We supply own-label floor cleaners to a large household-goods group that reopens its prices every year.
It wants an entry model for its shops: a slim robot vacuum cleaner for hard floors.

1. Volume is 200,000 a year. Works cost may be at most €8.00 in the first year, and we must offer about 3% less each year after.
2. It must pass under furniture with a 70 mm gap and between chair legs 320 mm apart, counting everything that sticks out.
3. It must pick up hair, crumbs and dry dust, sweep right up to the skirting board, and wipe the floor as it goes. The wiping surface must come off by hand.
4. It must travel at 0.1 m/s or more, even when the battery is nearly empty. When it meets a wall or a chair leg it must free itself without help.
5. It must run for 75 minutes on a charge. The rating plate reads 3.7 V and 3.6 W.
6. It charges from the group's 5 V lead, which ends in a 3.5 x 1.35 mm barrel plug.
7. The dust container must hold at least 150 ml. It must lift out from above, without tools and without turning the robot over. No finger may reach the fan while it is out.
8. Mass may be at most 700 g.
9. An adult may lean a hand on the middle of the top: 100 N.
10. One control starts and stops it. It must shut itself off if it jams or the battery runs low.

Choice of processes and suppliers is open.

**Design reasoning**

**What the price and the gaps leave room for**

The hard cases are a 700 g robot held against a wall, a 100 N hand on the lid, and 75 minutes on 3.6 W, which is 4.5 Wh. The yearly price talks favour few motors, no processor and pieces that drop in from one side.

**Getting off a wall with one motor**

1. **A free-turning turret steers the robot.** Two driven wheels with a motor each would need a 66:1 train per side, a bump switch, a processor and a further drive for the brushes. Instead, one motor drives a spindle, whose crown gear (24 teeth) turns a pinion (16 teeth) on the axle of a turret. Both wheels are fast on this axle, so they resist swivelling and the robot holds its course. When the body is stopped, the pinion walks round the crown gear and swings the turret to a free heading. The motor stays on the body, so no wire crosses the turret. The price is a random path.

2. **The ratio is 99:1 to the spindle.** At 700 g, with half the weight in front, each drive tyre carries 1.7 N. With a friction of 1 and tyres 17 mm off centre, the swing needs 1.7 / (½(⅔/14 + 1/17)) = 32 mN·m (27 at 590 g). The 130-size motor gives 1 mN·m, of which the brushes take 0.4. That leaves 0.6 x 99 x 62% = 37 mN·m. The axle gets nearly ⅔ of it, 24 mN·m, at 7,200 / 66 = 109 rpm. On 28 mm wheels that is 0.16 m/s.

3. **The gears are module 0.5 in acetal and nylon by turns,** so unlike plastics mesh. The crown pair is module 0.7, because its teeth carry the highest force.

**Sweeping to the skirting**

4. **Two side brushes stand 166 mm apart and sweep 114 mm circles.** They reach 15 mm past each side of the 250 mm body, so 280 mm in all.

5. **Round belts drive them from the same gearbox.** The span is 82 mm: a motor per brush costs more, and gears would need a row of idlers. A belt also slips when hair jams a brush. Two equal gears on top of the gearbox make the brushes turn opposite ways, and the belts reduce 2:1 to 133 rpm. The drive allows about 6 mN·m per brush, or 0.1 N of drag at the tips; this is an estimate to be tested.

**Air and dirt in 60 mm**

6. **The fan lies under a rear shelf of the bin.** Fan and motor are 22 mm thick. Stacked over the bin, they would take half of its 43 mm depth. The cell lies behind the fan motor, under the fan's outlet duct.

7. **The floor slot is 45 x 5.5 mm.** At 1.7 L/s the air enters at 1.7 L/s / 241 mm² = 7 m/s. It rises through a chimney in the bin, lifts a silicone flap, drops its dirt, and passes an upright felt filter. A 54 mm impeller at 10,000 rpm has a tip speed of 28 m/s. It needs about 0.7 x 1.7 L/s x 1.2 kg/m³ x 28² = 1.1 W, or 1.1 mN·m, and the motor gives 1.2. That margin is thin, so speed and flow have to be measured before release.

8. **Two foam rings seal the bin, and its own latches hold it down on them.** At 3 kPa over 870 mm² the rings push with 2.6 N, which the lid's light catches need not carry. The bin is polypropylene, since its latches bend at every emptying.

**Power without a processor**

9. **One 18650 lithium-ion cell, 3.7 V and 1,500 mAh, holds 5.5 Wh.** Three nickel-metal-hydride AA cells would weigh about 80 g against its 39 g. The motors take 1.3 + 2.2 = 3.5 W.

10. **A latching push switch starts and stops both motors.** A small comparator circuit stops both if one stalls, if the cell falls to 3.1 V, or if the charger is plugged in. They stay off until the button is switched off and on. The components of this circuit and of the charger are not modelled.

**Making**

- Base, top shell, lid, gearbox, turret and fan case: ABS, injection moulded with 1.4 to 2 mm walls and 0.6 to 1° of draft. Tall posts are cored from below.
- Gears, pulleys and brush shafts: moulded acetal or nylon. Only belt grooves and barbs need slides.
- Axle, pulley shaft and idler pin: headed from steel wire; the axle is also knurled. Collars and blind bores set every press depth.
- Felt, foam and silicone pieces: die-cut. The inlet lip is extruded and cut to length.
- Bought: motors, cell, belts, tufts, hook tape, switch, capacitor, connectors, dowel pins, two M2 screws for the fan motor, and one size of tapping screw, 2.6 x 8, used 28 times.

**Assembly and service**

1. Build the gear train in the upturned gearbox cover, which holds the gear pins. Close it with the gearbox, then add the pulley gears.
2. Lower the base over the brush shafts in a jig; screw on the pulleys.
3. Screw in the gearbox and stretch on the belts. Fit inlet, cell, fan and main board, and plug in the leads. Those to the motors and the cell run in clips along the floor.
4. Add the grille, the top shell with its button and switch board, then bin and lid.
5. Turn the robot over once. Drive six shell screws, then fit turret, rear wheels, mop pad and brushes.

The user lifts out lid and bin, pulls off the mop pad and unsnaps the brushes. Six screws open the shell, and four more free the fan, under which the cell lies.

**Check against the brief**

- Cost: not costed, so neither the €8.00 nor the yearly 3% is shown. The single drive motor, the belts, the circuit without a processor and the common screw serve it.
- Gaps: met, 60 mm high against 70 and 280 mm across the brushes against 320.
- Pick-up: to be tested. Between the slot's end and each brush circle lies a strip of 3.5 mm that neither covers. If dirt stays there, the tufts must be longer.
- Skirting and wiping: the brushes reach past the sides, but not straight ahead; the result is to be tested. The pad's drag also costs pull; if it nears the 1.2 N at which the turret swings, the pad must be thinner.
- Speed: met by calculation. At 3.1 V the motor still turns at about 5,600 rpm under rated load, or 0.12 m/s against 0.1.
- Freeing itself: 37 mN·m against 32; to be tested on smooth and dusty floors.
- Run time: 4.5 of 5.5 Wh; to be tested, also with an aged cell.
- Rating and charging: the cell gives the 3.7 V, but the motors leave only 0.1 of the 3.6 W for lamp and circuit, so the draw is to be measured. The socket takes the 5 V lead; charging is to be tested.
- Bin: met, 185 ml below the chimney's rim against 150. A guard with 6 mm gaps covers the fan, but the tapered tip of the 12 mm test finger may pass them and touch the blades, 1.9 mm below the guard's top; the gaps must be narrower.
- Mass: about 530 to 600 g by estimate; to be weighed.
- Hand load: to be tested. The lid bends 0.2 mm on to the bin cover, which then rests on the filter frame, about 19 mm behind the middle. If one drive wheel takes the whole front load, the axle sees 45 N x 6.1 mm / 2.65 mm³ = 104 MPa. The rear pins see at most 140 MPa. Both are easy for drawn low-carbon steel, which yields at about 300 MPa.
- Control and shut-off: one button; the stall limits are to be tested. A jammed brush only slips its belt, which the circuit may miss: a finer current limit or a brush sensor has to be worked out.

Not accepted: it does not sense stairs, so it can drive off the top step and fall on someone below. Before release it must sense any edge it comes to and stop in time, which has to be tested and adds to the works cost. Still to be worked out are the number and places of the sensors, as the turret can also drive the body backwards, their leads and inputs on the main board, and the distance the robot needs to stop. The model does not yet have this edge sensing.

Still open: its plain plastic bearings have no seals against hair and need guards. The 1.4 mm ribs may leave sink marks under the 1.8 mm floor; they must be thinner, unless the buyer, still to be asked, allows the marks.

design.py (build123d, millimetres) builds the pieces and their assembly, and ends with product, the parts list, where each made piece names the folder of its shop programs. Its other words: bodies: what moves as one, the first standing still; joins: how the copies of a body hold; joints: a tree, each at 0 in the pose drawn; after: joints that move first; holds_by: the pair that keeps a setting, or hand, or load; loose: taken away before the rest moves; flexible: thin and springy; stops: copies that meet at the end of a range; couples: gears, screws, belts and cables; rolls: how it runs on the floor; cables: drawn only; order: each copy with the way it comes from, and how far; show: about six seconds of the product at work; comes_out: pulls right out; along: threaded on before the wire is fixed; in_place: wound, tied or threaded where it sits; limbs: a latch, tab or flap that bends as part of its piece; yearly: how many are made in a year; spec: the ratings, loads, sizes and flows of such a product; drives: what moves each axis. Part 1 of 3:

FILE: design.py
"""Slim robot vacuum with a bump-and-go turret, two belt-driven side brushes and a radial fan.

It drives toward -y. Heights are measured from the floor, so most pieces are built about their own upright axis at their true height.
"""
import functools
import math

from build123d import *


# ---- Body
RADIUS, UNDER, SEAM, TOP = 125, 10, 33, 60
WALL, RIM_WALL, THIN, RIB = 1.8, 2, 1.4, 1.4
DRAFT, FINE_DRAFT, ROOT_R = 1, 0.6, 0.5
FLOOR, ROOF = UNDER + WALL, TOP - WALL
HEEL_R, SHOULDER_R, FLAT_R, SHOULDER_DROP = 10, 5.5, 109, 1.1
TONGUE_H = 2
LID_R, LID_T, LID_GAP, BAY_R, BAY_BLEND = 100.5, 1.6, 0.4, 24.3, 6
DECK = TOP - LID_T
FINGER_W, FINGER_L, FINGER_AT, FINGER_FLOOR = 30, 17, (0, 101), 54.5
BUTTON_AT, BUTTON_A, BUTTON_B, BUTTON_GAP = (0, -98.5), 13, 9, 0.3
BUTTON_TRAVEL, BUTTON_LATCHED, BUTTON_SEAT, BUTTON_LAP = 2, 1, TOP - 3, 1.2
BUTTON_FLANGE = BUTTON_SEAT - 1.2
LAMP_AT, LAMP_D = (0, -83.5), 2.4
LAMP_SEAT, LAMP_HOOD_D = ROOF - 1.6, 5.6
SOCKET_Y, SOCKET_W, SOCKET_H, SOCKET_L, SOCKET_FACE = 3.7, 5, 7, 11.5, -123.4
GRILLE_W, GRILLE_H, GRILLE_LAP, GRILLE_BACK = 70, 20, 2.4, 121.1
CATCH_X, CATCH_YS, CATCH_W, CATCH_T, CATCH_Z, CATCH_SWING = 72, (-56, 56), 4.5, 1.1, 48.5, 4
BARB, BARB_GRIP, BARB_SLOPE, WINDOW_W, FUNNEL = 1.1, 0.6, 25, 4, 1.4
BARB_Z = CATCH_Z - BARB_GRIP / math.tan(math.radians(BARB_SLOPE))
CATCH_END, KEEPER_X = BARB_Z - 3.3, CATCH_X + LID_GAP
GRILLE_SLOTS, GRILLE_PITCH = 15, 4.2
SCREW_CIRCLE, SCREW_ANGLES, SHELL_POST_TOP = 111, (20, 59, 121, 160, 245, 295), 50
RIM_RIB_ANGLES = (*SCREW_ANGLES, 0, 40, 140, 200, 222, 270, 318, 340)
VENTS = [(x, 107) for x in (-15, -5, 5, 15)]
MOP_AT, MOP_W, MOP_L, MOP_R, MOP_T = (0, 59), 92, 56, 6, 8  # behind the brushes' sweep, between the rear wheels
PATCHES, PATCH_SIDE, PATCH_T = [(x, MOP_AT[1]) for x in (-33, 33)], 22, UNDER - MOP_T
WIRE_D, WIRE_PITCH, CLIP_TOP = 1.2, 1.4, 20
WIRE_CLIPS = {"drive": [(-78, -67, -35), (0, -110.5, 0)], "fan": [(-46, 35, 0)], "cell": [(-91, 58, 90), (-68, 80, 15)]}  # x, y and the wires' heading

# ---- Tapping screws 2.6 x 8 and their bosses
SCREW_D, SCREW_L, HEAD_D, HEAD_H = 2.6, 8, 4.9, 2.16
PILOT_D, PILOT_L, CLEAR_D, BOSS_D, HEAD_ROOM_D, SEAT_T = 2.1, 7.2, 2.9, 5.5, 5.6, 1.6
POST_CORE_D = 3.2
GRIP, SHAFT_GRIP, PLAY = 0.08, 0.02, 0.2  # on the diameter: plastic pressed in plastic, on steel, and running
PIN_PLAY, KEY_PLAY, KEY_LEAD = 0.1, 0.1, 0.3  # a 2 mm pin that the belts pull on or that slips into its hole; a keyed hub and its lead-in

# ---- Turret and wheels
TURRET_AT, WELL_D, WELL_TOP = (0, -75), 58, 32
TURRET_D, TURRET_W, TURRET_TOP, TURRET_BOTTOM, TURRET_WALL = 36, 22.4, 25, 5.6, 1.6
JOURNAL_D, JOURNAL_TOP, SLEEVE_D, TURRET_SCREWS, TURRET_SEAT = 8.6, 37, 11.8, [(0, -13.6), (0, 13.6)], 11.6
WHEEL_D, WHEEL_W, WHEEL_X, AXLE_D, AXLE_L, AXLE_BOSS_D = 28, 10, 12.6, 3, 41, 6.4
PINION_SEAT_D, PINION_NOSE, PINION_BOSS, AXLE_COLLAR_D, COLLAR_T = 3.4, 3.9, 9.4, 4.4, 0.6
REAR_D, REAR_W, REAR_AT, REAR_PIN_L = 25, 8, [(-65, 55), (65, 55)], 32
POCKET_W, POCKET_L, POCKET_TOP = 11.6, 29, 26.5
PIN_SEAT, PIN_END, PIN_NIB, FINGER_TOP = 8.2, REAR_PIN_L / 2 + 0.5, 0.25, UNDER + 3
TYRE_T, TYRE_STRETCH, TREADS, FLANGE_T = 2.4, 0.8, 24, 1
WHEEL_WEB, REAR_WEB = (6.4, 7.8), (3.3, 4.7)
AXLE_Z, REAR_Z = WHEEL_D / 2, REAR_D / 2

# ---- Gear train: bevel 12:36, spur 12:36, 12:36, 12:44, then crown 24:16 to the axle; 66:1 in all
MODULE, PRESSURE, BACKLASH, SHIFT = 0.5, 20, 0.05, 0.3
PINION_Z, WHEEL_Z, OUTPUT_Z, PULLEY_Z = 12, 36, 44, 24
CROWN_MODULE, CROWN_Z, AXLE_PINION_Z = 0.7, 24, 16
FACE_W, LAST_FACE_W, GEAR_GAP, PIN_D, GEAR_PIN_L, PULLEY_SHAFT_L = 2, 3.2, 0.3, 2, 14, 21
SPLIT, BOX_TOP, CROWN_BACK, FIRST_BACK, PINION_BACK = 38.5, 46.6, 7.5, 4.7, 9
LEVELS = [36.9 + k * (FACE_W + GEAR_GAP) for k in range(3)]  # undersides of the three spur wheels
LEVELS += [BOX_TOP - THIN - PLAY - COLLAR_T]  # top of the last pinion, under its shaft's collar
SPINDLE_D, SPINDLE_BODY_D, SPINDLE_SHOULDER, SPINDLE_END, KEY_FLATS, KEY_L = 5.3, 6.4, JOURNAL_TOP + 0.3 + THIN, 20.2, 4, 3
MOTOR_D, MOTOR_H, MOTOR_L, MOTOR_NOSE_D, MOTOR_TAIL_D, MOTOR_SHAFT = 20, 15, 25, 6, 10, 9.5  # 130-size motor
MOTOR_REACH, MOTOR_TAG, KNURL_H, EAR_T = 17.5, 7.3, 0.04, 2
STAGE = MODULE * (PINION_Z + WHEEL_Z) / 2
LAST_STAGE = MODULE * (PINION_Z + OUTPUT_Z) / 2
# Gearbox places are measured from the turret's axis.
THIRD_AT = (MODULE * PULLEY_Z / 2, math.sqrt(LAST_STAGE**2 - (MODULE * PULLEY_Z / 2) ** 2))
FIRST_AT = (THIRD_AT[0] + math.sqrt((2 * STAGE) ** 2 - THIRD_AT[1] ** 2), 0)
SECOND_AT = ((FIRST_AT[0] + THIRD_AT[0]) / 2, THIRD_AT[1] / 2)
IDLER_AT = (-THIRD_AT[0], THIRD_AT[1])
MOTOR_FACE = FIRST_AT[0] + MOTOR_REACH
BOX_PLAN = [(-14, -14, 12), (MOTOR_FACE, -14, 2), (MOTOR_FACE, 14, 2), (14, 25, 12), (-14, 25, 12)]
BOX_SCREWS = [(-17.3, -1, 0), (31.8, 22, 250), (57, -15, 90)]  # x, y and the way to the wall
BOX_MOUNTS = [(-17.3, 10, 0), (12, -17.3, 90), (57, 15, 270)]
BOX_DOWELS = [(2, -16.4, 90), (65.5, 14, 270)]
PIN_BOSS_D, GEAR_PIN_Z, PULLEY_SHAFT_Z, BEARING_TOP = 4.6, WELL_TOP + 0.2, WELL_TOP + 0.1, BOX_TOP + 2.4
SHAFT_COLLAR_D, IDLER_PIN_L, IDLER_HEAD_D, IDLER_HEAD_H = 3.4, 10, 3.8, 0.8
GEAR_HUB_D, WEB_SINK, WEB_GATE_R = 6, 0.6, 4.5  # a wheel's web is sunk round its hub and gated there, off the thrust face
MOTOR_PINION_BACK, FIRST_TOE, CROWN_TOE = 9.5, 0.75, 0.67  # toe: a bevel tooth's inner end, as a share of its cone

# ---- Side brushes and their belts
BRUSH_AT, BRUSH_SWEEP, BRUSH_TURN = [(-83, -34), (83, -34)], 57, (181, 282)
TUFT_PAIRS, TUFT_SPLAY, TUFT_FAN, BRISTLES = 3, 16, 14.5, 16
BRISTLE_D = 0.4
TUFT_D, TUFT_HOLE, TUFT_Z, TUFT_SLOPE = 2.6, 5.5, 7, 13
HUB_D, HUB_BOTTOM, HUB_RIM_TOP, HUB_TOP, RECESS_D, RECESS_TOP = 26, 5, 14.3, 15.3, 38, 17
BRUSH_SHAFT_D, TOWER_TOP, POST_FLATS, POST_END, SHAFT_WEB = 6, 48.7, 4.6, 7.8, 33
HUB_LEDGE, POST_BARB_Z, POST_BARB_W, POST_SLIT = 9.8, 9.3, 2.8, 1.6
BELT_D, BELT_Z, SMALL_PITCH_D, LARGE_PITCH_D, PULLEY_W, GROOVE_DEPTH = 1.4, 51.2, 9.4, 18.8, 3.6, 1.3
PULLEY_BOTTOM, PULLEY_TOP = BELT_Z - PULLEY_W / 2, BELT_Z + PULLEY_W / 2
IDLER_PIN_Z = PULLEY_TOP + PLAY - IDLER_PIN_L

# ---- Air path: the fan moves about 1.7 L/s, or 7 m/s in the slot
INLET_AT, INLET_W, INLET_L, NOZZLE_BOTTOM, FRAME_Z = (0, -30), 45, 5.5, 4, 18.2
LIP_Y, LIP_L, LIP_T, LIP_HEAD_W, LIP_HEAD_T, LIP_BOTTOM = INLET_AT[1] + INLET_L / 2 + 4.2, 50, 1.2, 3.6, 1.5, 1
INLET_SCREWS = [(x, LIP_Y + 5.5) for x in (-22, 0, 22)]
BIN_X, BIN_STEP, SHELF, SILL_END, SILL, BIN_BOTTOM, BIN_GAP, BIN_WELL_WALL = 65, 26, 45, -12.5, 22.6, 12.6, 0.6, 1.6
BIN_SIDE = [(28, -42.6, 12), (BIN_X, -26, 10), (BIN_X, 32, 10), (22, 87, 14)]
BIN_PLAN = BIN_SIDE + [(-x, y, r) for x, y, r in BIN_SIDE[::-1]]
BIN_FLOOR, BIN_TOP, COVER_PLUG, COVER_BEAD, COVER_TAB_Y = BIN_BOTTOM + THIN, DECK - THIN - PLAY, 3.2, 0.2, -5
SCOOP_X, SCOOP_Y, SCOOP_L, SCOOP_R, SCOOP_FLOOR = 91, 5.5, 35, 9, SEAM + BIN_WELL_WALL
LATCH_X, LATCH_Y, LATCH_W, LATCH_SPLAY, LATCH_SWING, HOOK, HOOK_GRIP = 66.4, 11, 14, 2, 4.2, 1.6, 1.3
HOOK_Z, LATCH_END = SEAM - PLAY, SEAM - 4.5
CHIMNEY_TOP, FLAP_T, FLAP_W, FLAP_L, FLAP_SWING = 49, 0.5, 75, 9.5, 55
FLAP_HINGE, STRAP_X, STRAP_W, STRAP_L, FLAP_PEG_D = -4, 26, 3, 5, 3  # from the slot's centre
FLAP_Y = FLAP_HINGE - STRAP_W / 2 + FLAP_L / 2
FLAP_PEGS = [(x, FLAP_Y) for x in (-33, 33)]
FILTER_Y, FILTER_FRAME_T, FILTER_LEDGE, FILTER_GUIDE, FILTER_PANES, PANE_W, PANE_H, PANE_AT = 19.4, 1.6, 1.5, 9, 4, 26.5, 28, 20
FILTER_W, FILTER_H, FILTER_R, FILTER_T = 116, 33, 2, 1
FAN_AT, FAN_BOTTOM, FAN_SPLIT, FAN_TOP, INTAKE_D, DUCT_END = (0, 62), 33, 38, 43, 32, 55
SCROLL_R, SCROLL_STEPS, DUCT_LEAN, DUCT_SIDE, TONGUE_ANGLE = 31, (2.5, 3.5), 12, -12, 80
FAN_SCREWS = [(-23.5, -26, 45), (37.2, -16.7, 150), (-32.2, 11.7, 340), (35.7, 41.4, 192)]  # from the fan's axis
FAN_DOWELS = [(-32.2, -9.3, 15), (38.8, 22.5, 192)]
IMPELLER_D, IMPELLER_DOME, BLADES, GUARD_SPOKES = 54, 1.7, 9, 7
FAN_MOTOR_D, FAN_MOTOR_L, FAN_MOTOR_NOSE_D, FAN_SHAFT, FAN_MOTOR_HOLES = 24.4, 12.3, 6.2, 7, [(-8, 0), (8, 0)]  # 300-size motor
MOTOR_SCREW_SEAT, MOTOR_THREAD = FAN_BOTTOM + 1, 2.5
FAN_SEAL_D, FAN_SEAL_BORE, FAN_SEAL_T = 42, 35, 3
INLET_SEAL_OUTSIDE, INLET_SEAL_INSIDE, INLET_SEAL_T = 9, 1, 4  # beyond the slot's sizes
CELL_PAD, CELL_PAD_T, CELL_BUFFER, CELL_BUFFER_T = (24, 8, 1), 3, (8, 14, 1), 6

# ---- Electrics
CELL_AT, CELL_D, CELL_L = (0, 88, 21.4), 18.8, 68  # 18650 cell in its sleeve, with its protection board
CELL_SEAT_D, CELL_STOPS = 19.8, (-CELL_L / 2, CELL_L / 2 + 0.75 * CELL_BUFFER_T)  # pad and buffer take up packs from 18.4 x 66.5 to 19.5 x 69
BOARD_T, SOCKET_DRILL, SWITCH_DRILL = 1.6, 1.3, 0.8
MAIN_AT, MAIN_W, MAIN_L = (-94, 6.5, 24), 50, 35
MAIN_HOLES, MAIN_RESTS = [(-20.5, 12.5), (20.5, -13)], [(-21, -14), (8, 15)]  # from the board's centre
SOCKET_PINS = [(x, SOCKET_Y - MAIN_AT[1]) for x in (-19.3, -22.6)]  # centre pin, sleeve
PITCH, HEADER_H, PLUG_TOP = 2, 6, 8  # PH series connectors
HEADERS = {"drive": ((-6, -13), 2), "fan": ((-4.5, 13.5), 2), "cell": ((-12.5, 13.5), 3), "switch": ((-15.5, -13), 3)}  # place, ways
SWITCH_BOARD_Z, SWITCH_BOARD_W, SWITCH_BOARD_L, SWITCH_BOARD_Y = 47.2, 45, 27, 4.5  # from the button's axis
SWITCH_HOLES, SWITCH_LEADS = [(-18.5, -1.5), (18.5, -1.5)], [(-10, y) for y in (3.5, 6, 8.5)]
RELIEF_D, RELIEF_LOOP = 1.5, 7.6  # each wire is threaded through a plain hole before its pad
RELIEF_HOLES = [(x - RELIEF_LOOP, y) for x, y in SWITCH_LEADS]
SWITCH_SIDE, SWITCH_H, PLUNGER_W, PLUNGER_L = 5.8, 5.5, 3, 2  # 5.8 mm latching push switch
SWITCH_PINS = [(x, y) for y in (-2.25, 2.25) for x in (-2, 0, 2)]
SWITCH_Z, PLUNGER_TOP = SWITCH_BOARD_Z + BOARD_T, TOP - THIN

CUT, KEEP = Mode.SUBTRACT, Mode.INTERSECT


# ---- Sketches and features that the pieces share

def polar(r, angle, centre=(0, 0)):
    return centre[0] + r * math.cos(math.radians(angle)), centre[1] + r * math.sin(math.radians(angle))


def moved(spots, origin):
    return [(origin[0] + s[0], origin[1] + s[1]) for s in spots]


def sides(x, *ys):
    return [(way * x, y) for y in ys for way in (-1, 1)]


def heading(a, b):
    return math.degrees(math.atan2(b[1] - a[1], b[0] - a[0]))


def lean(height, angle=DRAFT):
    return height * math.tan(math.radians(angle))


def places(spots):
    """Locations for (x, y) or (x, y, angle); the origin if there are none."""
    return [Location((s[0], s[1], 0), s[2] if len(s) > 2 else 0) for s in spots or [(0, 0)]]


def around(r, count, start=0):
    return [(*polar(r, start + k * 360 / count), start + k * 360 / count) for k in range(count)]


def discs(d, *spots, bore=0):
    with BuildSketch() as s:
        with Locations(*places(spots)):
            Circle(d / 2)
            if bore:
                Circle(bore / 2, mode=CUT)
    return s.sketch


def bars(w, l, *spots, r=0):
    with BuildSketch() as s:
        with Locations(*places(spots)):
            RectangleRounded(w, l, r) if r else Rectangle(w, l)
    return s.sketch


def slots(w, l, *spots):
    with BuildSketch() as s:
        with Locations(*places(spots)):
            SlotOverall(w, l)
    return s.sketch


def oval(a, b, *spots):
    with BuildSketch() as s:
        with Locations(*places(spots)):
            Ellipse(a, b)
    return s.sketch


def flats(d, across):
    """A round with two flats that look along x."""
    with BuildSketch() as s:
        Circle(d / 2)
        Rectangle(across, 2 * d, mode=KEEP)
    return s.sketch


def knurl(d, teeth=12):
    """The section of a motor's knurled shaft."""
    return outline([polar(d / 2 + (KNURL_H if k % 2 else -KNURL_H), k * 180 / teeth) for k in range(2 * teeth)])


def ears(d, spots, reach=3.9):
    """Round-ended lugs, each reaching from its screw to the wall."""
    with BuildSketch() as s:
        with Locations(*places(spots)):
            Circle(d / 2)
            Rectangle(reach, d, align=(Align.MIN, Align.CENTER))
    return s.sketch


def outline(points):
    """A polygon through (x, y) or (x, y, corner radius)."""
    with BuildSketch() as s:
        Polygon(*[p[:2] for p in points], align=None)
        for p in points:
            if len(p) > 2:
                fillet(s.vertices().sort_by_distance((p[0], p[1], 0))[0], p[2])
    return s.sketch


def inset(sketch, by):
    with BuildSketch() as s:
        add(sketch)
        if by:
            offset(amount=-by)
    return s.sketch


def swirl(count, r0, r1, sweep, width):
    """Curved blades from r0 to r1 that trail by sweep degrees."""
    with BuildSketch() as one:
        with BuildLine() as path:
            ThreePointArc((r0, 0), polar((r0 + r1) / 2, -0.6 * sweep), polar(r1, -sweep))
        SlotArc(path.edge(), width)
    with BuildSketch() as s:
        with PolarLocations(0, count):
            add(one.sketch)
    return s.sketch


def pad(sketch, start, end, draft=0, mode=Mode.ADD, plane=Plane.XY):
    """Extrudes a sketch from one height to another; with draft it narrows toward the end."""
    prism = extrude(sketch, amount=abs(end - start), dir=(0, 0, 1), taper=draft, mode=Mode.PRIVATE)
    add(plane.offset(start) * (prism if end > start else prism.mirror(Plane.XY)), mode=mode)


def turn(points, *spots, mode=Mode.ADD):
    """Revolves an (r, z) outline about an upright axis at each spot."""
    section = Plane.XZ * outline(points)
    for spot in spots or [(0, 0)]:
        revolve(Pos(spot[0], spot[1]) * section, Axis((spot[0], spot[1], 0), (0, 0, 1)), mode=mode)


def bore(d, mouth, end, *spots, lead=0.3, draft=0):
    """A cored hole with a lead-in at its mouth."""
    way = math.copysign(lead, end - mouth)
    turn([(0, mouth), (d / 2 + lead, mouth), (d / 2, mouth + way), (d / 2 - lean(abs(end - mouth), draft), end), (0, end)], *spots, mode=CUT)


def pilot(mouth, end, *spots, lead=0.3):
    """The cored hole that a tapping screw cuts its thread in."""
    bore(PILOT_D, mouth, end, *spots, lead=lead, draft=FINE_DRAFT)


def pin_seat(mouth, end, spot):
    """A blind bore that narrows with draft to its last 3 mm, which grip a pin."""
    grip = end - math.copysign(3, end - mouth)
    bore(PIN_D - SHAFT_GRIP + 2 * lean(abs(grip - mouth), FINE_DRAFT), mouth, grip, spot, draft=FINE_DRAFT)
    pad(discs(PIN_D - SHAFT_GRIP, spot), grip, end, mode=CUT)


def key(d, root, end):
    """A shaft's end with two flats and a lead-in."""
    lead = end - math.copysign(KEY_LEAD, end - root)
    pad(flats(d, KEY_FLATS), root, lead)
    pad(flats(d, KEY_FLATS), lead, end, 45)


def key_socket(d, mouth, end):
    """A hub's socket for that end, with a lead-in at its mouth."""
    pad(flats(d + KEY_PLAY, KEY_FLATS + KEY_PLAY), mouth, end, mode=CUT)
    pad(flats(d + KEY_PLAY + 2 * KEY_LEAD, KEY_FLATS + KEY_PLAY + 2 * KEY_LEAD), mouth, mouth + math.copysign(KEY_LEAD + 0.1, end - mouth), 45, CUT)


def round_roots(*heights):
    """Rounds the inside corners where walls, ribs and bosses stand on a floor."""
    for z in heights:
        fillet([e for e in edges().filter_by(Plane.XY).filter_by_position(Axis.Z, z - 0.01, z + 0.01) if e.is_interior], ROOT_R)


def flank(module, count, shift):
    """(radius, half tooth angle) of an involute flank at its root, start, middle and tip."""
    angle = math.radians(PRESSURE)
    pitch = module * count / 2
    base, root, tip = pitch * math.cos(angle), pitch - module * (1.25 - shift), pitch + module * (1 + shift)
    thickness = module * (math.pi / 2 + 2 * shift * math.tan(angle)) - BACKLASH
    start = max(base, root)
    radii = (root, start, (start + tip) / 2, tip)
    rolls = [math.acos(min(base / r, 1)) for r in radii]
    return [(r, math.degrees(thickness / (2 * pitch) + math.tan(angle) - angle - math.tan(a) + a)) for r, a in zip(radii, rolls)]


@functools.cache
def spur(count, shift=0):
    """The outline of a spur gear, with a tooth on +x."""
    side, step = flank(MODULE, count, shift), 360 / count
    with BuildSketch() as s:
        with BuildLine():
            for k in range(count):
                up, down = ([polar(r, k * step + way * a) for r, a in side] for way in (-1, 1))
                for points in (up, down):
                    if side[1][0] > side[0][0]:
                        Line(*points[:2])
                    ThreePointArc(*points[1:])
                Line(up[3], down[3])
                Line(down[0], polar(side[0][0], (k + 1) * step - side[0][1]))
        make_face()
    return s.sketch


def bevel(module, count, mate, back, toe, shift=0):
    """A straight bevel wheel with its apex at the origin, its back at z = -back and a tooth on +x."""
    cone = math.atan2(count, mate)
    heel, out = Vector(module * count / 2, 0, -module * mate / 2), Vector(math.cos(cone), 0, math.sin(cone))
    tip, root = heel + out * module * (1 + shift), heel - out * module * (1.25 - shift)
    turn([(0, -back), (tip.X, -back), (tip.X, tip.Z), (toe * tip.X, toe * tip.Z), (toe * root.X, toe * root.Z), (0, toe * root.Z)])
    virtual = count / math.cos(cone)
    side = [polar(r, 180 / virtual - a) for r, a in flank(module, virtual, shift)]
    sections = []
    for size in (1.3, toe - 0.1):
        up, down = ([(heel + out * (u - module * virtual / 2) + Vector(0, way * v, 0)) * size for u, v in side] for way in (-1, 1))
        gap = [Edge.make_line(up[0], down[0]), *Wire.make_polygon([up[3], up[3] + out * 0.2, down[3] + out * 0.2, down[3]], close=False).edges()]
        for points in (up, down):
            gap.append(Edge.make_three_point_arc(*points[1:]))
            if side[0] != side[1]:
                gap.append(Edge.make_line(*points[:2]))
        sections.append(Wire(gap))
    with PolarLocations(0, count, start_angle=180 / count):
        add(Solid.make_loft(sections, ruled=True), mode=CUT)


def meshed(at, count, angle, other_at, other_count):
    """The angle at which the other gear's teeth fall into this one's gaps."""
    way = heading(at, other_at)
    return way + 180 - (180 - count * (way - angle)) / other_count


def pulley_rim(pitch_d, inner_r):
    """The section of a rim with one groove for the round belt."""
    seat = (pitch_d - BELT_D) / 2
    rim = seat + GROOVE_DEPTH
    return [(inner_r, PULLEY_BOTTOM), (rim, PULLEY_BOTTOM), (rim, BELT_Z - 0.95), (seat, BELT_Z - 0.5), (seat, BELT_Z + 0.5), (rim, BELT_Z + 0.95), (rim, PULLEY_TOP), (inner_r, PULLEY_TOP)]


def lid_plan():
    with BuildSketch() as s:
        Circle(LID_R)
        with Locations((0, -LID_R)):
            Circle(BAY_R, mode=CUT)
        fillet([v for v in s.vertices() if v.Y < BAY_R / 2 - LID_R and abs(v.X) > 1], BAY_BLEND)
    return s.sketch


@functools.cache
def tub(inward, top, shelf, bottom, sill=None):
    """The stepped shape of the bin and its well: deep in the middle, with a shelf over the fan and a sill over the inlet."""
    with BuildPart() as p:
        pad(inset(outline(BIN_PLAN), inward + lean(DECK - top)), top, bottom, DRAFT)
        step, riser = BIN_STEP - inward, SILL_END + inward
        pad(outline([(step - lean(shelf), 0), (step, shelf, 2.2 + inward), (RADIUS, shelf), (RADIUS, 0)]), -RADIUS, RADIUS, mode=CUT, plane=Plane.YZ)
        if sill:
            pad(outline([(riser + lean(sill), 0), (-RADIUS, 0), (-RADIUS, sill), (riser, sill, 0.4 + inward)]), -RADIUS, RADIUS, mode=CUT, plane=Plane.YZ)
    return p.part


def scoops(grow):
    """Room for a finger at each side of the bin."""
    return bars(2 * (SCOOP_X + grow), SCOOP_L + 2 * grow, (0, SCOOP_Y), r=SCOOP_R + grow)


def catch_windows(grow):
    return bars(WINDOW_W + 2 * grow, CATCH_W + 0.5 + 2 * grow, *sides(KEEPER_X - WINDOW_W / 2, *CATCH_YS))


def clip_jaws():
    """Two jaws at each clip, as far apart as its lead is wide."""
    return [(*polar(way * (HEADERS[job][1] * WIRE_PITCH + RIB) / 2, a + 90, (x, y)), a) for job, clips in WIRE_CLIPS.items() for x, y, a in clips for way in (-1, 1)]


def grille_notch(way, mode):
    """Half of the grille's window, up or down from the seam."""
    sill, mouth = SEAM + way * GRILLE_H / 2, SEAM - way * (TONGUE_H + 1)
    window = outline([(-GRILLE_W / 2, sill, 3), (GRILLE_W / 2, sill, 3), (GRILLE_W / 2 + 0.4, mouth), (-GRILLE_W / 2 - 0.4, mouth)])
    pad(window, -RADIUS + 8, -RADIUS - 1, mode=mode, plane=Plane.XZ)


def socket_notch(mode):
    pad(bars(8, SOCKET_W + 0.6, (-RADIUS, SOCKET_Y)), SEAM + TONGUE_H, MAIN_AT[2] + BOARD_T - 0.2, DRAFT, mode)


def base_bowl(inward, top):
    """The section of the base, inward of its skin."""
    return [(0, UNDER + inward), (RADIUS - inward - lean(SEAM - UNDER), UNDER + inward, HEEL_R - inward), (RADIUS - inward, top), (0, top)]


def wheel_arch(grow):
    """The room for a rear wheel, grown by a wall."""
    with BuildPart() as p:
        pad(bars(POCKET_W + 2 * grow, POCKET_L + 2 * grow), UNDER + grow, POCKET_TOP + grow, DRAFT)
        fillet(p.edges().group_by(Axis.Z)[-1].filter_by(Axis.X), REAR_D / 2 - 1 + grow)
    return p.part


def pin_fingers():
    """Two springy fingers with nibs at each end of a rear wheel's pin."""
    side, nib, tip = (PIN_D + PLAY) / 2, PIN_D / 2 - PIN_NIB, PIN_END - 1.1
    section = [(side, UNDER), (nib, UNDER + 0.8), (nib, REAR_Z - 0.9), (side, REAR_Z - 0.3), (side + 0.5, REAR_Z - 0.3), (side + 0.5, UNDER)]
    with BuildPart() as p:
        pad(bars(tip - PIN_SEAT + 0.2, 1.1, ((tip + PIN_SEAT - 0.2) / 2, side + 0.55)), UNDER, FINGER_TOP)
        pad(outline(section), tip - 1.6, tip, plane=Plane.YZ)
        mirror(about=Plane.XZ)
        mirror(about=Plane.YZ)
    return p.part


def pins(spot, ways):
    return [(spot[0] + (k - (ways - 1) / 2) * PITCH, spot[1]) for k in range(ways)]


LATCH_FACE = LATCH_X + THIN + lean(BIN_TOP - HOOK_Z, LATCH_SPLAY)
SHELL_SCREWS = [polar(SCREW_CIRCLE, a) for a in SCREW_ANGLES]
MOUNT_POSTS = moved(BOX_MOUNTS, TURRET_AT)
FAN_POSTS, FAN_POST_TOP = moved(FAN_SCREWS, FAN_AT), FAN_SPLIT - THIN
PIN_WINDOWS = [(x + way * (PIN_SEAT + PIN_END) / 2, y) for x, y in REAR_AT for way in (-1, 1)]


# ---- Body

def make_base():
    mid = RADIUS - RIM_WALL / 2 - 0.1
    with BuildPart() as p:
        # Rim ribs, trimmed to the bowl, then floor, wall and tongue
        pad(bars(9, RIB, *[(*polar(RADIUS - 5.4, a), a) for a in RIM_RIB_ANGLES]), FLOOR - 1, SEAM - 2, FINE_DRAFT)
        turn(base_bowl(1, SEAM), mode=KEEP)
        turn([*base_bowl(0, SEAM)[:3], (mid, SEAM), (mid, SEAM + TONGUE_H - 0.6), (mid - 0.3, SEAM + TONGUE_H), (RADIUS - RIM_WALL, SEAM + TONGUE_H),
              (RADIUS - RIM_WALL - lean(SEAM - UNDER), FLOOR, HEEL_R - WALL), (0, FLOOR)])
        # Turret well; its ceiling thickens toward the collar that centres the gearbox's sleeve
        well, ceiling = WELL_D / 2, WELL_TOP - WALL
        turn([(0, FLOOR), (well + WALL, FLOOR), (well + WALL - 0.4, WELL_TOP, 2.5), (0, WELL_TOP)], TURRET_AT)
        turn([(0, UNDER), (well, UNDER), (well - 0.4, ceiling, 0.8), (20, ceiling), (7.7, ceiling - 1.1), (7.6, TURRET_TOP + 2), (0, TURRET_TOP + 2)], TURRET_AT, mode=CUT)
        pad(discs(SLEEVE_D + PLAY + 0.1, TURRET_AT), TURRET_TOP + 2, WELL_TOP, FINE_DRAFT, CUT)
        # Brush recesses and towers
        recess, dome = RECESS_D / 2, RECESS_TOP + WALL
        turn([(0, FLOOR), (recess + WALL, FLOOR), (recess + WALL - 0.2, dome, 2.5), (4.9, dome), (4.3, TOWER_TOP), (0, TOWER_TOP)], *BRUSH_AT)
        turn([(0, UNDER), (recess, UNDER), (recess - 0.2, RECESS_TOP, 0.8), (0, RECESS_TOP)], *BRUSH_AT, mode=CUT)
        pad(discs(BRUSH_SHAFT_D + PLAY + 0.05, *BRUSH_AT), RECESS_TOP, TOWER_TOP, FINE_DRAFT, CUT)
        # Rear wheel pockets, with a seat for the pin in both walls
        pad(bars(2 * (PIN_END + THIN), 9.4, *REAR_AT), FLOOR, FINGER_TOP, DRAFT)
        pad(bars(2 * PIN_SEAT + 0.4, PIN_D + 3.2, *REAR_AT), FLOOR, REAR_Z + PIN_D / 2 + THIN, DRAFT)
        with Locations(*REAR_AT):
            add(wheel_arch(WALL))
            add(wheel_arch(0), mode=CUT)
        pad(bars(2 * PIN_SEAT + 1, PIN_D + PLAY + 0.05, *REAR_AT), UNDER, REAR_Z + PIN_D / 2, FINE_DRAFT, CUT)
        # Posts for the shell's screws, counterbored from below
        turn([(0, FLOOR - 1), (HEAD_ROOM_D / 2 + 2.1, FLOOR - 1), (HEAD_ROOM_D / 2 + THIN, SHELL_POST_TOP), (0, SHELL_POST_TOP)], *SHELL_SCREWS)
        seat = SHELL_POST_TOP - SEAT_T
        turn([(0, UNDER), (HEAD_ROOM_D / 2 + 0.7, UNDER), (HEAD_ROOM_D / 2, seat), (CLEAR_D / 2, seat), (CLEAR_D / 2, SHELL_POST_TOP), (0, SHELL_POST_TOP)], *SHELL_SCREWS, mode=CUT)
        # Bosses for gearbox, fan, inlet frame and main board; the tall ones are cored from below
        for spots, foot, top in ((MOUNT_POSTS[:2], WELL_TOP, SPLIT), (MOUNT_POSTS[2:], FLOOR, SPLIT), (FAN_POSTS, FLOOR, FAN_POST_TOP),
                                 (INLET_SCREWS, FLOOR, FRAME_Z), (moved(MAIN_HOLES, MAIN_AT), FLOOR, MAIN_AT[2])):
            pad(discs(BOSS_D + 2 * lean(top - foot, FINE_DRAFT), *spots), foot, top, FINE_DRAFT)
            tall = top - foot > 2 * PILOT_L
            pilot(top, top - PILOT_L if tall else foot - 0.6, *spots)
            if tall:
                pad(discs(POST_CORE_D, *spots), UNDER, top - PILOT_L - THIN, FINE_DRAFT, CUT)
        pad(discs(2.6, *moved(MAIN_RESTS, MAIN_AT)), FLOOR, MAIN_AT[2], DRAFT)
        # Cell saddles and braced end stops, grille stops, wire clips
        pad(bars(RIB, CELL_SEAT_D + 5, (-22, CELL_AT[1]), (22, CELL_AT[1])), FLOOR, CELL_AT[2] - 2, FINE_DRAFT)
        pad(bars(RIB, CELL_BUFFER[1] + 1, *[(x + math.copysign(RIB / 2, x), CELL_AT[1]) for x in CELL_STOPS]), FLOOR, CELL_AT[2], FINE_DRAFT)
        pad(bars(6, RIB, *[(x + math.copysign(3.5, x), CELL_AT[1]) for x in CELL_STOPS]), FLOOR, CELL_AT[2], FINE_DRAFT)
        pad(bars(RIB, 7, *[(way * (GRILLE_W / 2 + 1), 111.7) for way in (-1, 1)]), FLOOR - 0.5, SEAM - 2, FINE_DRAFT)
        pad(bars(5, RIB, *clip_jaws()), FLOOR, CLIP_TOP, FINE_DRAFT)
        round_roots(FLOOR)
        # Each pin is centred by a lead-in at both ends, and snaps past the fingers that stand in its windows
        pad(bars(PIN_END - PIN_SEAT, 6.6, *PIN_WINDOWS), REAR_Z + 3, UNDER, FINE_DRAFT, CUT)
        for x, y in REAR_AT:
            for way in (-1, 1):
                end = x + way * (PIN_END - 0.1)
                pad(outline([(end, UNDER), (end + way, UNDER), (end, UNDER + 1)]), -y - 3, -y + 3, mode=CUT, plane=Plane.XZ)
        with Locations(*REAR_AT):
            add(pin_fingers())
        # Cell seat, then openings: nozzle, lip, vents, socket, grille
        pad(discs(CELL_SEAT_D, (CELL_AT[1], CELL_AT[2] + (CELL_SEAT_D - CELL_D) / 2)), -25, 25, mode=CUT, plane=Plane.YZ)
        pad(slots(INLET_W + 2 * THIN + 0.4, INLET_L + 2 * THIN + 0.4, INLET_AT), UNDER, FLOOR, mode=CUT)
        pad(bars(LIP_L + 0.4, LIP_T + 0.2, (0, LIP_Y)), UNDER, FLOOR, mode=CUT)
        pad(bars(5, 9, *VENTS, r=0.8), UNDER, FLOOR, mode=CUT)
        socket_notch(CUT)
        grille_notch(-1, CUT)
    return p.part


def make_top_shell():
    skirt, wall_top = RADIUS - RIM_WALL / 2 + 0.1, RADIUS - lean(TOP - SEAM)
    with BuildPart() as p:
        # Wall, shoulder and top, with a rebate for the base's tongue
        turn([(0, TOP), (FLAT_R, TOP), (wall_top, TOP - SHOULDER_DROP, SHOULDER_R), (RADIUS, SEAM), (skirt, SEAM), (skirt, SEAM + TONGUE_H + 0.2),
              (RADIUS - RIM_WALL, SEAM + TONGUE_H + 0.2), (wall_top - RIM_WALL, ROOF - SHOULDER_DROP, SHOULDER_R - WALL), (FLAT_R, ROOF), (0, ROOF)])
        # Undersides of the lid's deck, the finger recess, the bin's well and the scoops
        pad(inset(lid_plan(), -WALL), ROOF, DECK - BIN_WELL_WALL)
        pad(bars(FINGER_W + 2 * WALL, FINGER_L + 2 * WALL, FINGER_AT, r=2.5 + WALL), ROOF + 0.5, FINGER_FLOOR - BIN_WELL_WALL, 2)
        add(tub(-BIN_WELL_WALL, DECK, SHELF - BIN_WELL_WALL, SEAM))
        pad(scoops(BIN_WELL_WALL), DECK, SEAM, DRAFT)
        # Lid recess and finger recess
        pad(lid_plan(), DECK, TOP, mode=CUT)
        pad(bars(FINGER_W, FINGER_L, FINGER_AT, r=2.5), TOP, FINGER_FLOOR, 2, CUT)
        fillet(p.edges().filter_by_position(Axis.Z, FINGER_FLOOR - 0.01, FINGER_FLOOR + 0.01).filter_by_position(Axis.Y, FINGER_AT[1] - FINGER_L, RADIUS), 1.5)
        # Bin well, open over the inlet and the fan, with two scoops for the fingers
        add(tub(0, DECK, SHELF, UNDER), mode=CUT)
        pad(scoops(0), DECK, SCOOP_FLOOR, DRAFT, CUT)
        pad(discs(FAN_SEAL_D + 2, FAN_AT), SHELF - BIN_WELL_WALL, SHELF, mode=CUT)
        round_roots(DECK - BIN_WELL_WALL, SHELF, SCOOP_FLOOR)
        # The bin's latches hook under a notch in each scoop's floor
        pad(bars(2 * (LATCH_FACE + HOOK - HOOK_GRIP), LATCH_W + 2, (0, LATCH_Y)), SEAM, SCOOP_FLOOR, mode=CUT)
        # Funnelled windows and keepers for the lid's catches
        collar = DECK - 2 * BIN_WELL_WALL
        pad(catch_windows(WALL), DECK - BIN_WELL_WALL, collar)
        pad(bars(WALL, CATCH_W + 2.4, *sides(KEEPER_X + WALL / 2, *CATCH_YS)), collar, CATCH_Z, FINE_DRAFT)
        pad(catch_windows(0), collar, DECK, mode=CUT)
        pad(catch_windows(FUNNEL), DECK, DECK - FUNNEL - 0.1, 45, CUT)
        # Button and lamp; a collar guides the button over its whole travel
        pad(oval(BUTTON_A + BUTTON_GAP + 1.2, BUTTON_B + BUTTON_GAP + 1.2, BUTTON_AT), ROOF + 0.3, BUTTON_SEAT)
        pad(oval(BUTTON_A + BUTTON_GAP, BUTTON_B + BUTTON_GAP, BUTTON_AT), BUTTON_SEAT, TOP, mode=CUT)
        pad(discs(LAMP_D + 2.4, LAMP_AT), ROOF, LAMP_SEAT)
        bore(LAMP_D, LAMP_SEAT, TOP, LAMP_AT)
        # Bosses for the base and the switch board, and the grille's notch
        for spots, end in ((SHELL_SCREWS, SHELL_POST_TOP), (moved(SWITCH_HOLES, BUTTON_AT), SWITCH_Z)):
            pad(discs(BOSS_D + 0.2, *spots), ROOF + 0.3, end, FINE_DRAFT)
            pilot(end, ROOF, *spots)
        grille_notch(1, CUT)
    return p.part


def lid_catch(x, y):
    """A springy leg whose barb just bears on its keeper when the lid is shut; its tip is pointed both ways."""
    crest = BARB_Z - 0.3
    section = [(-CATCH_T, DECK), (0, DECK), (0, BARB_Z + BARB / lean(1, BARB_SLOPE)), (BARB, BARB_Z), (BARB, crest), (-0.4, CATCH_END), (0.15 - CATCH_T, CATCH_END)]
    edge = [(CATCH_W / 2, DECK), (CATCH_W / 2 - lean(DECK - crest, FINE_DRAFT), crest), (0.9, CATCH_END)]
    with BuildPart() as p:
        pad(outline([(x + u * math.copysign(1, x), z) for u, z in section]), -y - CATCH_W, -y + CATCH_W, plane=Plane.XZ)
        pad(outline([(y + v, z) for v, z in edge] + [(y - v, z) for v, z in edge[::-1]]), x - CATCH_W, x + CATCH_W, mode=KEEP, plane=Plane.YZ)
    return p.part


def make_lid():
    with BuildPart() as p:
        pad(inset(lid_plan(), LID_GAP), DECK, TOP)
        fillet(p.edges().group_by(Axis.Z)[-1], 0.4)
        # Four catches locate and keep the lid alone. Each lets go at 1.3 N, so a finger in the recess needs 2.4 N, less than lifts the robot's tail
        add([lid_catch(*spot) for spot in sides(CATCH_X, *CATCH_YS)])
        round_roots(DECK)
    return p.part


def make_button():
    socket_end = SWITCH_Z + SWITCH_H + BUTTON_TRAVEL + 0.3
    with BuildPart() as p:
        pad(oval(BUTTON_A, BUTTON_B), BUTTON_SEAT, TOP, DRAFT)
        fillet(p.edges().group_by(Axis.Z)[-1], 0.4)
        # Flange, hollow and the socket for the plunger
        pad(oval(BUTTON_A + BUTTON_LAP, BUTTON_B + BUTTON_LAP), BUTTON_FLANGE, BUTTON_SEAT)
        pad(oval(BUTTON_A - THIN, BUTTON_B - THIN), BUTTON_FLANGE, PLUNGER_TOP, mode=CUT)
        round_roots(PLUNGER_TOP)
        pad(bars(PLUNGER_W + 2, PLUNGER_L + 2, r=0.8), PLUNGER_TOP, socket_end)
        pad(bars(PLUNGER_W - GRIP, PLUNGER_L - GRIP), socket_end, PLUNGER_TOP, mode=CUT)
        # Sunk power sign
        with BuildSketch(Plane.XY.offset(TOP)):
            Ellipse(7.2, 5.6)
            Ellipse(6, 4.4, mode=CUT)
            with Locations((0, 5)):
                Rectangle(4.6, 4, mode=CUT)
            with Locations((0, 3)):
                SlotOverall(7, 1.2, rotation=90)
        extrude(amount=-0.3, mode=CUT)
    return p.part


def make_lamp_guide():
    # A smoked lens in the pinhole; its hood stands over the lamp, between the switch board and the shell
    tip, end, hood = (LAMP_D - PLAY / 2) / 2, TOP - 0.4, LAMP_HOOD_D / 2
    with BuildPart() as p:
        turn([(0, end), (tip - 0.2, end), (tip, end - 0.2), (tip, LAMP_SEAT), (hood - 0.1, LAMP_SEAT), (hood, SWITCH_Z), (hood - 1.1, SWITCH_Z),
              (hood - 1.2, LAMP_SEAT - 1.2), (0, LAMP_SEAT - 1.2)])
    return p.part


def make_grille():
    # Exhaust grille, built facing +z from the body's axis
    with BuildPart() as p:
        pad(bars(GRILLE_W + 2 * GRILLE_LAP + 1, GRILLE_H + 2 * GRILLE_LAP, r=2), RADIUS - 12, RADIUS, DRAFT)
        pad(discs(2 * (GRILLE_BACK + THIN)), -GRILLE_H, GRILLE_H, mode=KEEP, plane=Plane.XZ)
        pad(bars(GRILLE_W - 0.1, GRILLE_H - 0.1, r=3.2), RADIUS - 10, RADIUS, DRAFT)
        pad(discs(2 * RADIUS - 0.4, bore=2 * GRILLE_BACK), -GRILLE_H, GRILLE_H, mode=KEEP, plane=Plane.XZ)
        add(grille_hollow(), mode=CUT)
        pad(bars(2.4, GRILLE_H - 6, *[((k - (GRILLE_SLOTS - 1) / 2) * GRILLE_PITCH, 0) for k in range(GRILLE_SLOTS)], r=0.9), RADIUS - 7, RADIUS, DRAFT, CUT)
    return p.part


def grille_hollow():
    with BuildPart() as p:
        pad(bars(GRILLE_W - 3.2, GRILLE_H - 3.2, r=1.6), RADIUS - 10, RADIUS, DRAFT)
        pad(discs(2 * (RADIUS - WALL)), -GRILLE_H, GRILLE_H, mode=KEEP, plane=Plane.XZ)
    return p.part


# ---- Air path

def cover_seat():
    """The bin's mouth and the cover's plug: a lead-in, a neck and a bead that snaps into its groove."""
    wall, slope = BIN_GAP + THIN + lean(DECK - BIN_TOP), 12
    step = COVER_BEAD / lean(1, slope)
    crest = inset(outline(BIN_PLAN), wall - COVER_BEAD)
    with BuildPart() as p:
        pad(crest, BIN_TOP, BIN_TOP - step, slope)
        pad(crest, BIN_TOP - 2 * step, BIN_TOP - step, slope)
        pad(crest, BIN_TOP - 2 * step, BIN_TOP - COVER_PLUG, slope)
    return p.part


def bin_latch(way):
    """A springy arm that hangs from the bin's rim, with a square hook that looks outward."""
    wall, root = BIN_X - BIN_GAP - THIN / 2, BIN_TOP - THIN
    tip = LATCH_X + lean(BIN_TOP - LATCH_END, LATCH_SPLAY)
    section = [(wall, BIN_TOP), (LATCH_X + THIN, BIN_TOP, 1), (LATCH_FACE, HOOK_Z), (LATCH_FACE + HOOK, HOOK_Z), (LATCH_FACE + HOOK, HOOK_Z - 0.6),
               (tip + 0.7, LATCH_END), (tip, LATCH_END), (LATCH_X + lean(THIN, LATCH_SPLAY), root, 0.7), (wall, root)]
    with BuildPart() as p:
        pad(outline([(way * x, *rest) for x, *rest in section]), -LATCH_Y - LATCH_W, -LATCH_Y + LATCH_W, plane=Plane.XZ)
        pad(bars(2 * SCOOP_X, LATCH_W, (0, LATCH_Y)), BIN_TOP, LATCH_END, DRAFT, KEEP)
    return p.part


def bin_half_width(z):
    """Of the bin's inside."""
    return BIN_X - BIN_GAP - THIN - lean(DECK - z)


def make_bin():
    # The dirt chamber, ahead of the filter, holds 185 ml below the chimney's rim and 235 ml up to the cover
    sill, side = SILL + THIN, bin_half_width(BIN_FLOOR)
    pegs = moved(FLAP_PEGS, INLET_AT)
    with BuildPart() as p:
        add(tub(BIN_GAP, BIN_TOP, SHELF, BIN_BOTTOM, SILL))
        add(tub(BIN_GAP + THIN, BIN_TOP, SHELF + THIN, BIN_FLOOR, sill), mode=CUT)
        add(cover_seat(), mode=CUT)
        # Chimney, with a braced peg for the flap at each end
        pad(slots(INLET_W + 2 * THIN + 0.4, INLET_L + 2 * THIN + 0.4, INLET_AT), sill, CHIMNEY_TOP, FINE_DRAFT)
        round_roots(sill, BIN_FLOOR)
        pad(bars(2 * pegs[1][0], THIN + 0.2, (0, pegs[1][1])), sill, CHIMNEY_TOP, FINE_DRAFT)
        pad(discs(FLAP_PEG_D + 0.3 + 2 * lean(CHIMNEY_TOP - sill, FINE_DRAFT), *pegs), sill, CHIMNEY_TOP + 2, FINE_DRAFT)
        pad(discs(FLAP_PEG_D + 0.2, *pegs), CHIMNEY_TOP + 2, CHIMNEY_TOP + 3, 25)
        pad(slots(INLET_W + 0.4, INLET_L + 0.4, INLET_AT), SILL, CHIMNEY_TOP, FINE_DRAFT, CUT)
        # The filter stands in a groove in the floor, and the draught draws it against a ledge on each side wall; behind it the air rises to the outlet
        front, back, end = FILTER_Y - FILTER_FRAME_T - PLAY / 2, FILTER_Y + PLAY / 2, BIN_STEP - BIN_GAP - THIN / 2
        pad(bars(FILTER_LEDGE + 1.3, end - back, *sides(side + (1.3 - FILTER_LEDGE) / 2, (back + end) / 2)), BIN_FLOOR, BIN_TOP - COVER_PLUG - PLAY, FINE_DRAFT)
        pad(bars(4, RIB, *sides(side - 1.5, front - RIB / 2)), BIN_FLOOR, BIN_FLOOR + FILTER_GUIDE, FINE_DRAFT)
        pad(bars(2 * side, RIB, (0, front - RIB / 2), (0, back + RIB / 2)), BIN_FLOOR, BIN_FLOOR + 3, FINE_DRAFT)
        pad(discs(INTAKE_D + 2, FAN_AT), SHELF, SHELF + THIN, mode=CUT)
        # Two latches hold the bin down on its seals; the pinch that frees them, about 4 N, also lifts it out
        add([bin_latch(way) for way in (-1, 1)])
    return p.part


def make_bin_cover():
    plug, top = BIN_GAP + THIN + lean(DECK - BIN_TOP), BIN_TOP + THIN
    with BuildPart() as p:
        add(cover_seat())
        pad(inset(outline(BIN_PLAN), plug + 1.1), BIN_TOP - COVER_PLUG, BIN_TOP, DRAFT, CUT)
        pad(inset(outline(BIN_PLAN), BIN_GAP), BIN_TOP, top)
        # A rib laps the filter's top edge; the thumb tabs lie ahead of the latches
        pad(bars(2 * (BIN_X - plug - 0.6), 1.2, (0, FILTER_Y + lean(BIN_TOP - BIN_FLOOR, FINE_DRAFT) + 0.75)), BIN_TOP, BIN_TOP - COVER_PLUG, 2)
        pad(bars(12, 10, *sides(BIN_X, COVER_TAB_Y), r=2), BIN_TOP, top)
    return p.part


def flap_outline():
    """The leaf, with a strap and an ear at each end, about its own centre."""
    edge, ear, leaf = FLAP_L / 2, STRAP_X + STRAP_L / 2, STRAP_X - STRAP_L / 2
    half = [(FLAP_W / 2, -edge, 3), (FLAP_W / 2, edge, 3), (ear, edge), (ear, STRAP_W - edge, 1), (leaf, STRAP_W - edge, 1), (leaf, edge)]
    return half + [(-x, *rest) for x, *rest in half[::-1]]


def make_flap():
    # Lies on the chimney. The draught lifts it by twisting its two straps; its weight shuts it, so that no dirt runs back
    with BuildPart() as p:
        with BuildSketch(Plane.XY.offset(CHIMNEY_TOP)):
            with Locations((INLET_AT[0], INLET_AT[1] + FLAP_Y)):
                add(outline(flap_outline()))
            add(discs(FLAP_PEG_D, *moved(FLAP_PEGS, INLET_AT)), mode=CUT)
        extrude(amount=FLAP_T)
    return p.part


def make_filter():
    with BuildPart() as p:
        pad(bars(FILTER_W, FILTER_H, r=FILTER_R), 0, FILTER_T)
    return p.part


FILTER_FRAME_H = BIN_TOP - BIN_FLOOR - 0.1
FILTER_FACE = Location((0, 0, FILTER_FRAME_T), (2 * FINE_DRAFT, 0, 0))


def make_filter_frame():
    """Built lying on its clean side, with y up. It tapers like its groove, slides out by its tab, and is kept down by the cover."""
    notch = FILTER_FRAME_H - COVER_PLUG - PLAY
    foot, shoulder = (bin_half_width(BIN_FLOOR + y) - PLAY for y in (0, notch))
    edge = [(foot, 0, 1.5), (shoulder, notch), (shoulder - 1.2, notch), (shoulder - 1.2, FILTER_FRAME_H, 0.5)]
    with BuildPart() as p:
        pad(outline(edge + [(-x, *rest) for x, *rest in edge[::-1]]), 0, 2 * FILTER_FRAME_T)
        split(bisect_by=Plane(FILTER_FACE), keep=Keep.BOTTOM)
        panes = [((k - (FILTER_PANES - 1) / 2) * (PANE_W + WALL), PANE_AT) for k in range(FILTER_PANES)]
        pad(bars(PANE_W, PANE_H, *panes, r=2), 2 * FILTER_FRAME_T, 0, DRAFT, CUT)
        pad(bars(24, WALL, (0, FILTER_FRAME_H - 1.5), r=0.6), FILTER_FRAME_T, 11, DRAFT)
    return p.part


def make_mop_pad():
    with BuildPart() as p:
        pad(bars(MOP_W, MOP_L, r=MOP_R), 0, MOP_T)
    return p.part


def make_fan_seal():
    with BuildPart() as p:
        pad(discs(FAN_SEAL_D, bore=FAN_SEAL_BORE), 0, FAN_SEAL_T)
    return p.part


def make_inlet_seal():
    with BuildPart() as p:
        pad(slots(INLET_W + INLET_SEAL_OUTSIDE, INLET_L + INLET_SEAL_OUTSIDE), 0, INLET_SEAL_T)
        pad(slots(INLET_W + INLET_SEAL_INSIDE, INLET_L + INLET_SEAL_INSIDE), 0, INLET_SEAL_T, mode=CUT)
    return p.part


def make_cell_pad():
    with BuildPart() as p:
        pad(bars(*CELL_PAD[:2], r=CELL_PAD[2]), 0, CELL_PAD_T)
    return p.part


def make_cell_buffer():
    with BuildPart() as p:
        pad(bars(*CELL_BUFFER[:2], r=CELL_BUFFER[2]), 0, CELL_BUFFER_T)
    return p.part

def make_inlet_frame():
    top = FRAME_Z + SEAT_T
    with BuildPart() as p:
        pad(bars(INLET_W + 13, INLET_L + 19, (0, INLET_AT[1] + 3.7), r=4), FRAME_Z, top)
        pad(slots(INLET_W + 2 * THIN + 0.3, INLET_L + 2 * THIN + 0.3, INLET_AT), FRAME_Z, NOZZLE_BOTTOM, FINE_DRAFT)
        pad(slots(INLET_W + 0.3, INLET_L + 0.3, INLET_AT), top, NOZZLE_BOTTOM, FINE_DRAFT, CUT)
        # A rib holds the lip down
        pad(bars(LIP_L, 1.2, (0, LIP_Y)), FRAME_Z, FLOOR + LIP_HEAD_T - 0.2, DRAFT)
        round_roots(FRAME_Z)
        pad(discs(CLEAR_D, *INLET_SCREWS), FRAME_Z, top, mode=CUT)
    return p.part


def lip_section():
    half = [(LIP_T / 2, LIP_BOTTOM), (LIP_T / 2, FLOOR), (LIP_HEAD_W / 2, FLOOR), (LIP_HEAD_W / 2, FLOOR + LIP_HEAD_T)]
    return half + [(-y, z) for y, z in half[::-1]]


def make_inlet_lip():
    with BuildPart() as p:
        pad(outline(lip_section()), -LIP_L / 2, LIP_L / 2, plane=Plane.YZ)
    return p.part


@functools.cache
def scroll_plan():
    """A spiral of three arcs that opens anticlockwise into the duct."""
    a, b = SCROLL_STEPS
    tongue, mouth = polar(SCROLL_R, TONGUE_ANGLE), polar(SCROLL_R + a + b, DUCT_LEAN, (a, b))
    far = DUCT_END + 5
    with BuildSketch() as s:
        with BuildLine():
            CenterArc((0, 0), SCROLL_R, TONGUE_ANGLE, 180 - TONGUE_ANGLE)
            CenterArc((a, 0), SCROLL_R + a, 180, 90)
            CenterArc((a, b), SCROLL_R + a + b, 270, 90 + DUCT_LEAN)
            Polyline(mouth, (mouth[0] - lean(far - mouth[1], DUCT_LEAN), far), (DUCT_SIDE, far), tongue)
        make_face()
        fillet(s.vertices().sort_by_distance((*tongue, 0))[0], 0.8)
    return s.sketch


def duct_mouth(outside):
    pad(bars(80, 20, (0, DUCT_END + 10)), outside, FAN_SPLIT, DRAFT, CUT)


def scroll_half(outside):
    """One half of the scroll, from the split to its outer face, with its screw lugs."""
    way = math.copysign(THIN, outside - FAN_SPLIT)
    pad(scroll_plan(), FAN_SPLIT, outside, DRAFT)
    pad(ears(6.4, FAN_SCREWS, 4.4), FAN_SPLIT, FAN_SPLIT + way)
    pad(ears(4.4, FAN_DOWELS, 3.2), FAN_SPLIT, FAN_SPLIT + way)
    pad(inset(scroll_plan(), THIN), FAN_SPLIT, outside - way, DRAFT, CUT)
    round_roots(outside - way)
    duct_mouth(outside)
    pad(discs(CLEAR_D, *FAN_SCREWS), FAN_SPLIT, FAN_SPLIT + way, mode=CUT)


def make_fan_housing():
    with BuildPart() as p:
        scroll_half(FAN_BOTTOM)
        bore(PIN_D + PLAY, FAN_SPLIT, FAN_SPLIT - THIN, *FAN_DOWELS)
        pad(discs(FAN_MOTOR_D + 2.8, bore=FAN_MOTOR_D + 0.4), FAN_BOTTOM, FAN_BOTTOM - 2.5)
        bore(FAN_MOTOR_NOSE_D + 0.1, FAN_BOTTOM, FAN_BOTTOM + THIN)
        pad(discs(2.3, *FAN_MOTOR_HOLES), FAN_BOTTOM, FAN_BOTTOM + THIN, mode=CUT)
        pad(discs(4.4, *FAN_MOTOR_HOLES), MOTOR_SCREW_SEAT, FAN_BOTTOM + THIN, mode=CUT)
    return p.part


def make_fan_cover():
    inner = FAN_TOP - THIN
    with BuildPart() as p:
        scroll_half(FAN_TOP)
        pad(discs(PIN_D, *FAN_DOWELS), FAN_SPLIT, FAN_SPLIT - THIN, 3)
        pad(discs(INTAKE_D + 2.6), FAN_TOP, FAN_TOP + 1.2)
        pad(discs(INTAKE_D), inner, FAN_TOP + 1.2, mode=CUT)
        # Finger guard
        pad(swirl(GUARD_SPOKES, 2.6, INTAKE_D / 2 + 0.3, 40, 1.1), inner, FAN_TOP)
        pad(discs(7), inner, FAN_TOP)
        pad(discs(21, bore=19), inner, FAN_TOP)
    return p.part


def make_impeller():
    back, tip = FAN_BOTTOM + THIN + 0.5, FAN_TOP - THIN - 0.5
    rim, dome = IMPELLER_D / 2, back + IMPELLER_DOME
    with BuildPart() as p:
        # The back plate rises over the motor's screws
        turn([(0, back), (2.4, back), (2.5, dome), (10.6, dome), (12.6, back), (rim, back), (rim, back + 1.1),
              (13, back + 1.1), (11, dome + 1.1), (2.5, dome + 1.1), (2.3, tip), (0, tip)])
        pad(swirl(BLADES, 14.5, rim - 0.8, 38, 1.3), back + 1.1, tip, DRAFT)
        round_roots(back + 1.1)
        # The shaft's end stops in the blind bore and sets the impeller's height
        bore(PIN_D - SHAFT_GRIP, back, FAN_BOTTOM + FAN_SHAFT)
    return p.part


# ---- Gearbox. Teeth, pins and bearings get plastic-safe grease at assembly

def motor_seats(mode):
    """Round seats for the motor's nose and tail, and a slot for its tags."""
    tail = MOTOR_FACE + MOTOR_L
    pad(discs(MOTOR_NOSE_D + 0.1, (0, SPLIT)), MOTOR_FACE - 2, MOTOR_FACE + 1, mode=mode, plane=Plane.YZ)
    pad(discs(MOTOR_TAIL_D + 0.1, (0, SPLIT)), tail, tail + 3, mode=mode, plane=Plane.YZ)
    pad(bars(MOTOR_D - 2, 3.6, (0, SPLIT)), tail, tail + 3, mode=mode, plane=Plane.YZ)


def gearbox_half(outside):
    """One half of the gearbox, from the split to its outer face, with the motor's room."""
    way = math.copysign(1, outside - SPLIT)
    flat, room = SPLIT + way * MOTOR_H / 2, (MOTOR_FACE + MOTOR_L / 2 + 0.1, 0)
    pad(outline(BOX_PLAN), SPLIT, outside, DRAFT)
    pad(bars(MOTOR_L + 2 * THIN + 0.1, MOTOR_D + 2 * THIN + 0.4, room, r=1.6), SPLIT, flat + way * THIN, DRAFT)
    pad(ears(4.4, BOX_DOWELS, 3.2), SPLIT, SPLIT + way * EAR_T)
    pad(inset(outline(BOX_PLAN), THIN), SPLIT, outside - way * THIN, DRAFT, CUT)
    round_roots(outside - way * THIN)
    pad(bars(MOTOR_L + 0.4, MOTOR_D + 0.4, room), SPLIT, flat, FINE_DRAFT, CUT)
    motor_seats(CUT)


def make_gearbox():
    floor = WELL_TOP + THIN
    with BuildPart() as p:
        gearbox_half(WELL_TOP)
        pad(ears(BOSS_D + 0.2, BOX_SCREWS), SPLIT, WELL_TOP, FINE_DRAFT)
        pilot(SPLIT, WELL_TOP, *BOX_SCREWS)
        pad(discs(PIN_D, *BOX_DOWELS), SPLIT, SPLIT + EAR_T - 0.6)
        pad(discs(PIN_D, *BOX_DOWELS), SPLIT + EAR_T - 0.6, SPLIT + EAR_T, 30)
        # A sleeve centres the box on the well. The turret's journal runs in it, the turret bears on its end, and the spindle hangs on its cap
        sleeve = SLEEVE_D / 2
        turn([(0, TURRET_TOP), (sleeve - 0.5, TURRET_TOP), (sleeve - 0.1, TURRET_TOP + 0.5), (sleeve, WELL_TOP), (sleeve, floor), (sleeve - 0.1, SPINDLE_SHOULDER, 0.8), (0, SPINDLE_SHOULDER)])
        bore(JOURNAL_D + PLAY, TURRET_TOP, SPINDLE_SHOULDER - THIN, draft=FINE_DRAFT)
        bore(SPINDLE_D + PLAY, SPINDLE_SHOULDER - THIN, SPINDLE_SHOULDER)
        # The pins and the pulley shaft slip into these bosses
        for spot, top, play in ((FIRST_AT, SPLIT - FIRST_BACK - 0.1, PIN_PLAY), (SECOND_AT, LEVELS[0] - 0.1, PIN_PLAY), (THIRD_AT, LEVELS[1] - PLAY, PLAY)):
            pad(discs(PIN_BOSS_D, spot), floor, top, DRAFT)
            bore(PIN_D + play, top, WELL_TOP, spot)
    return p.part
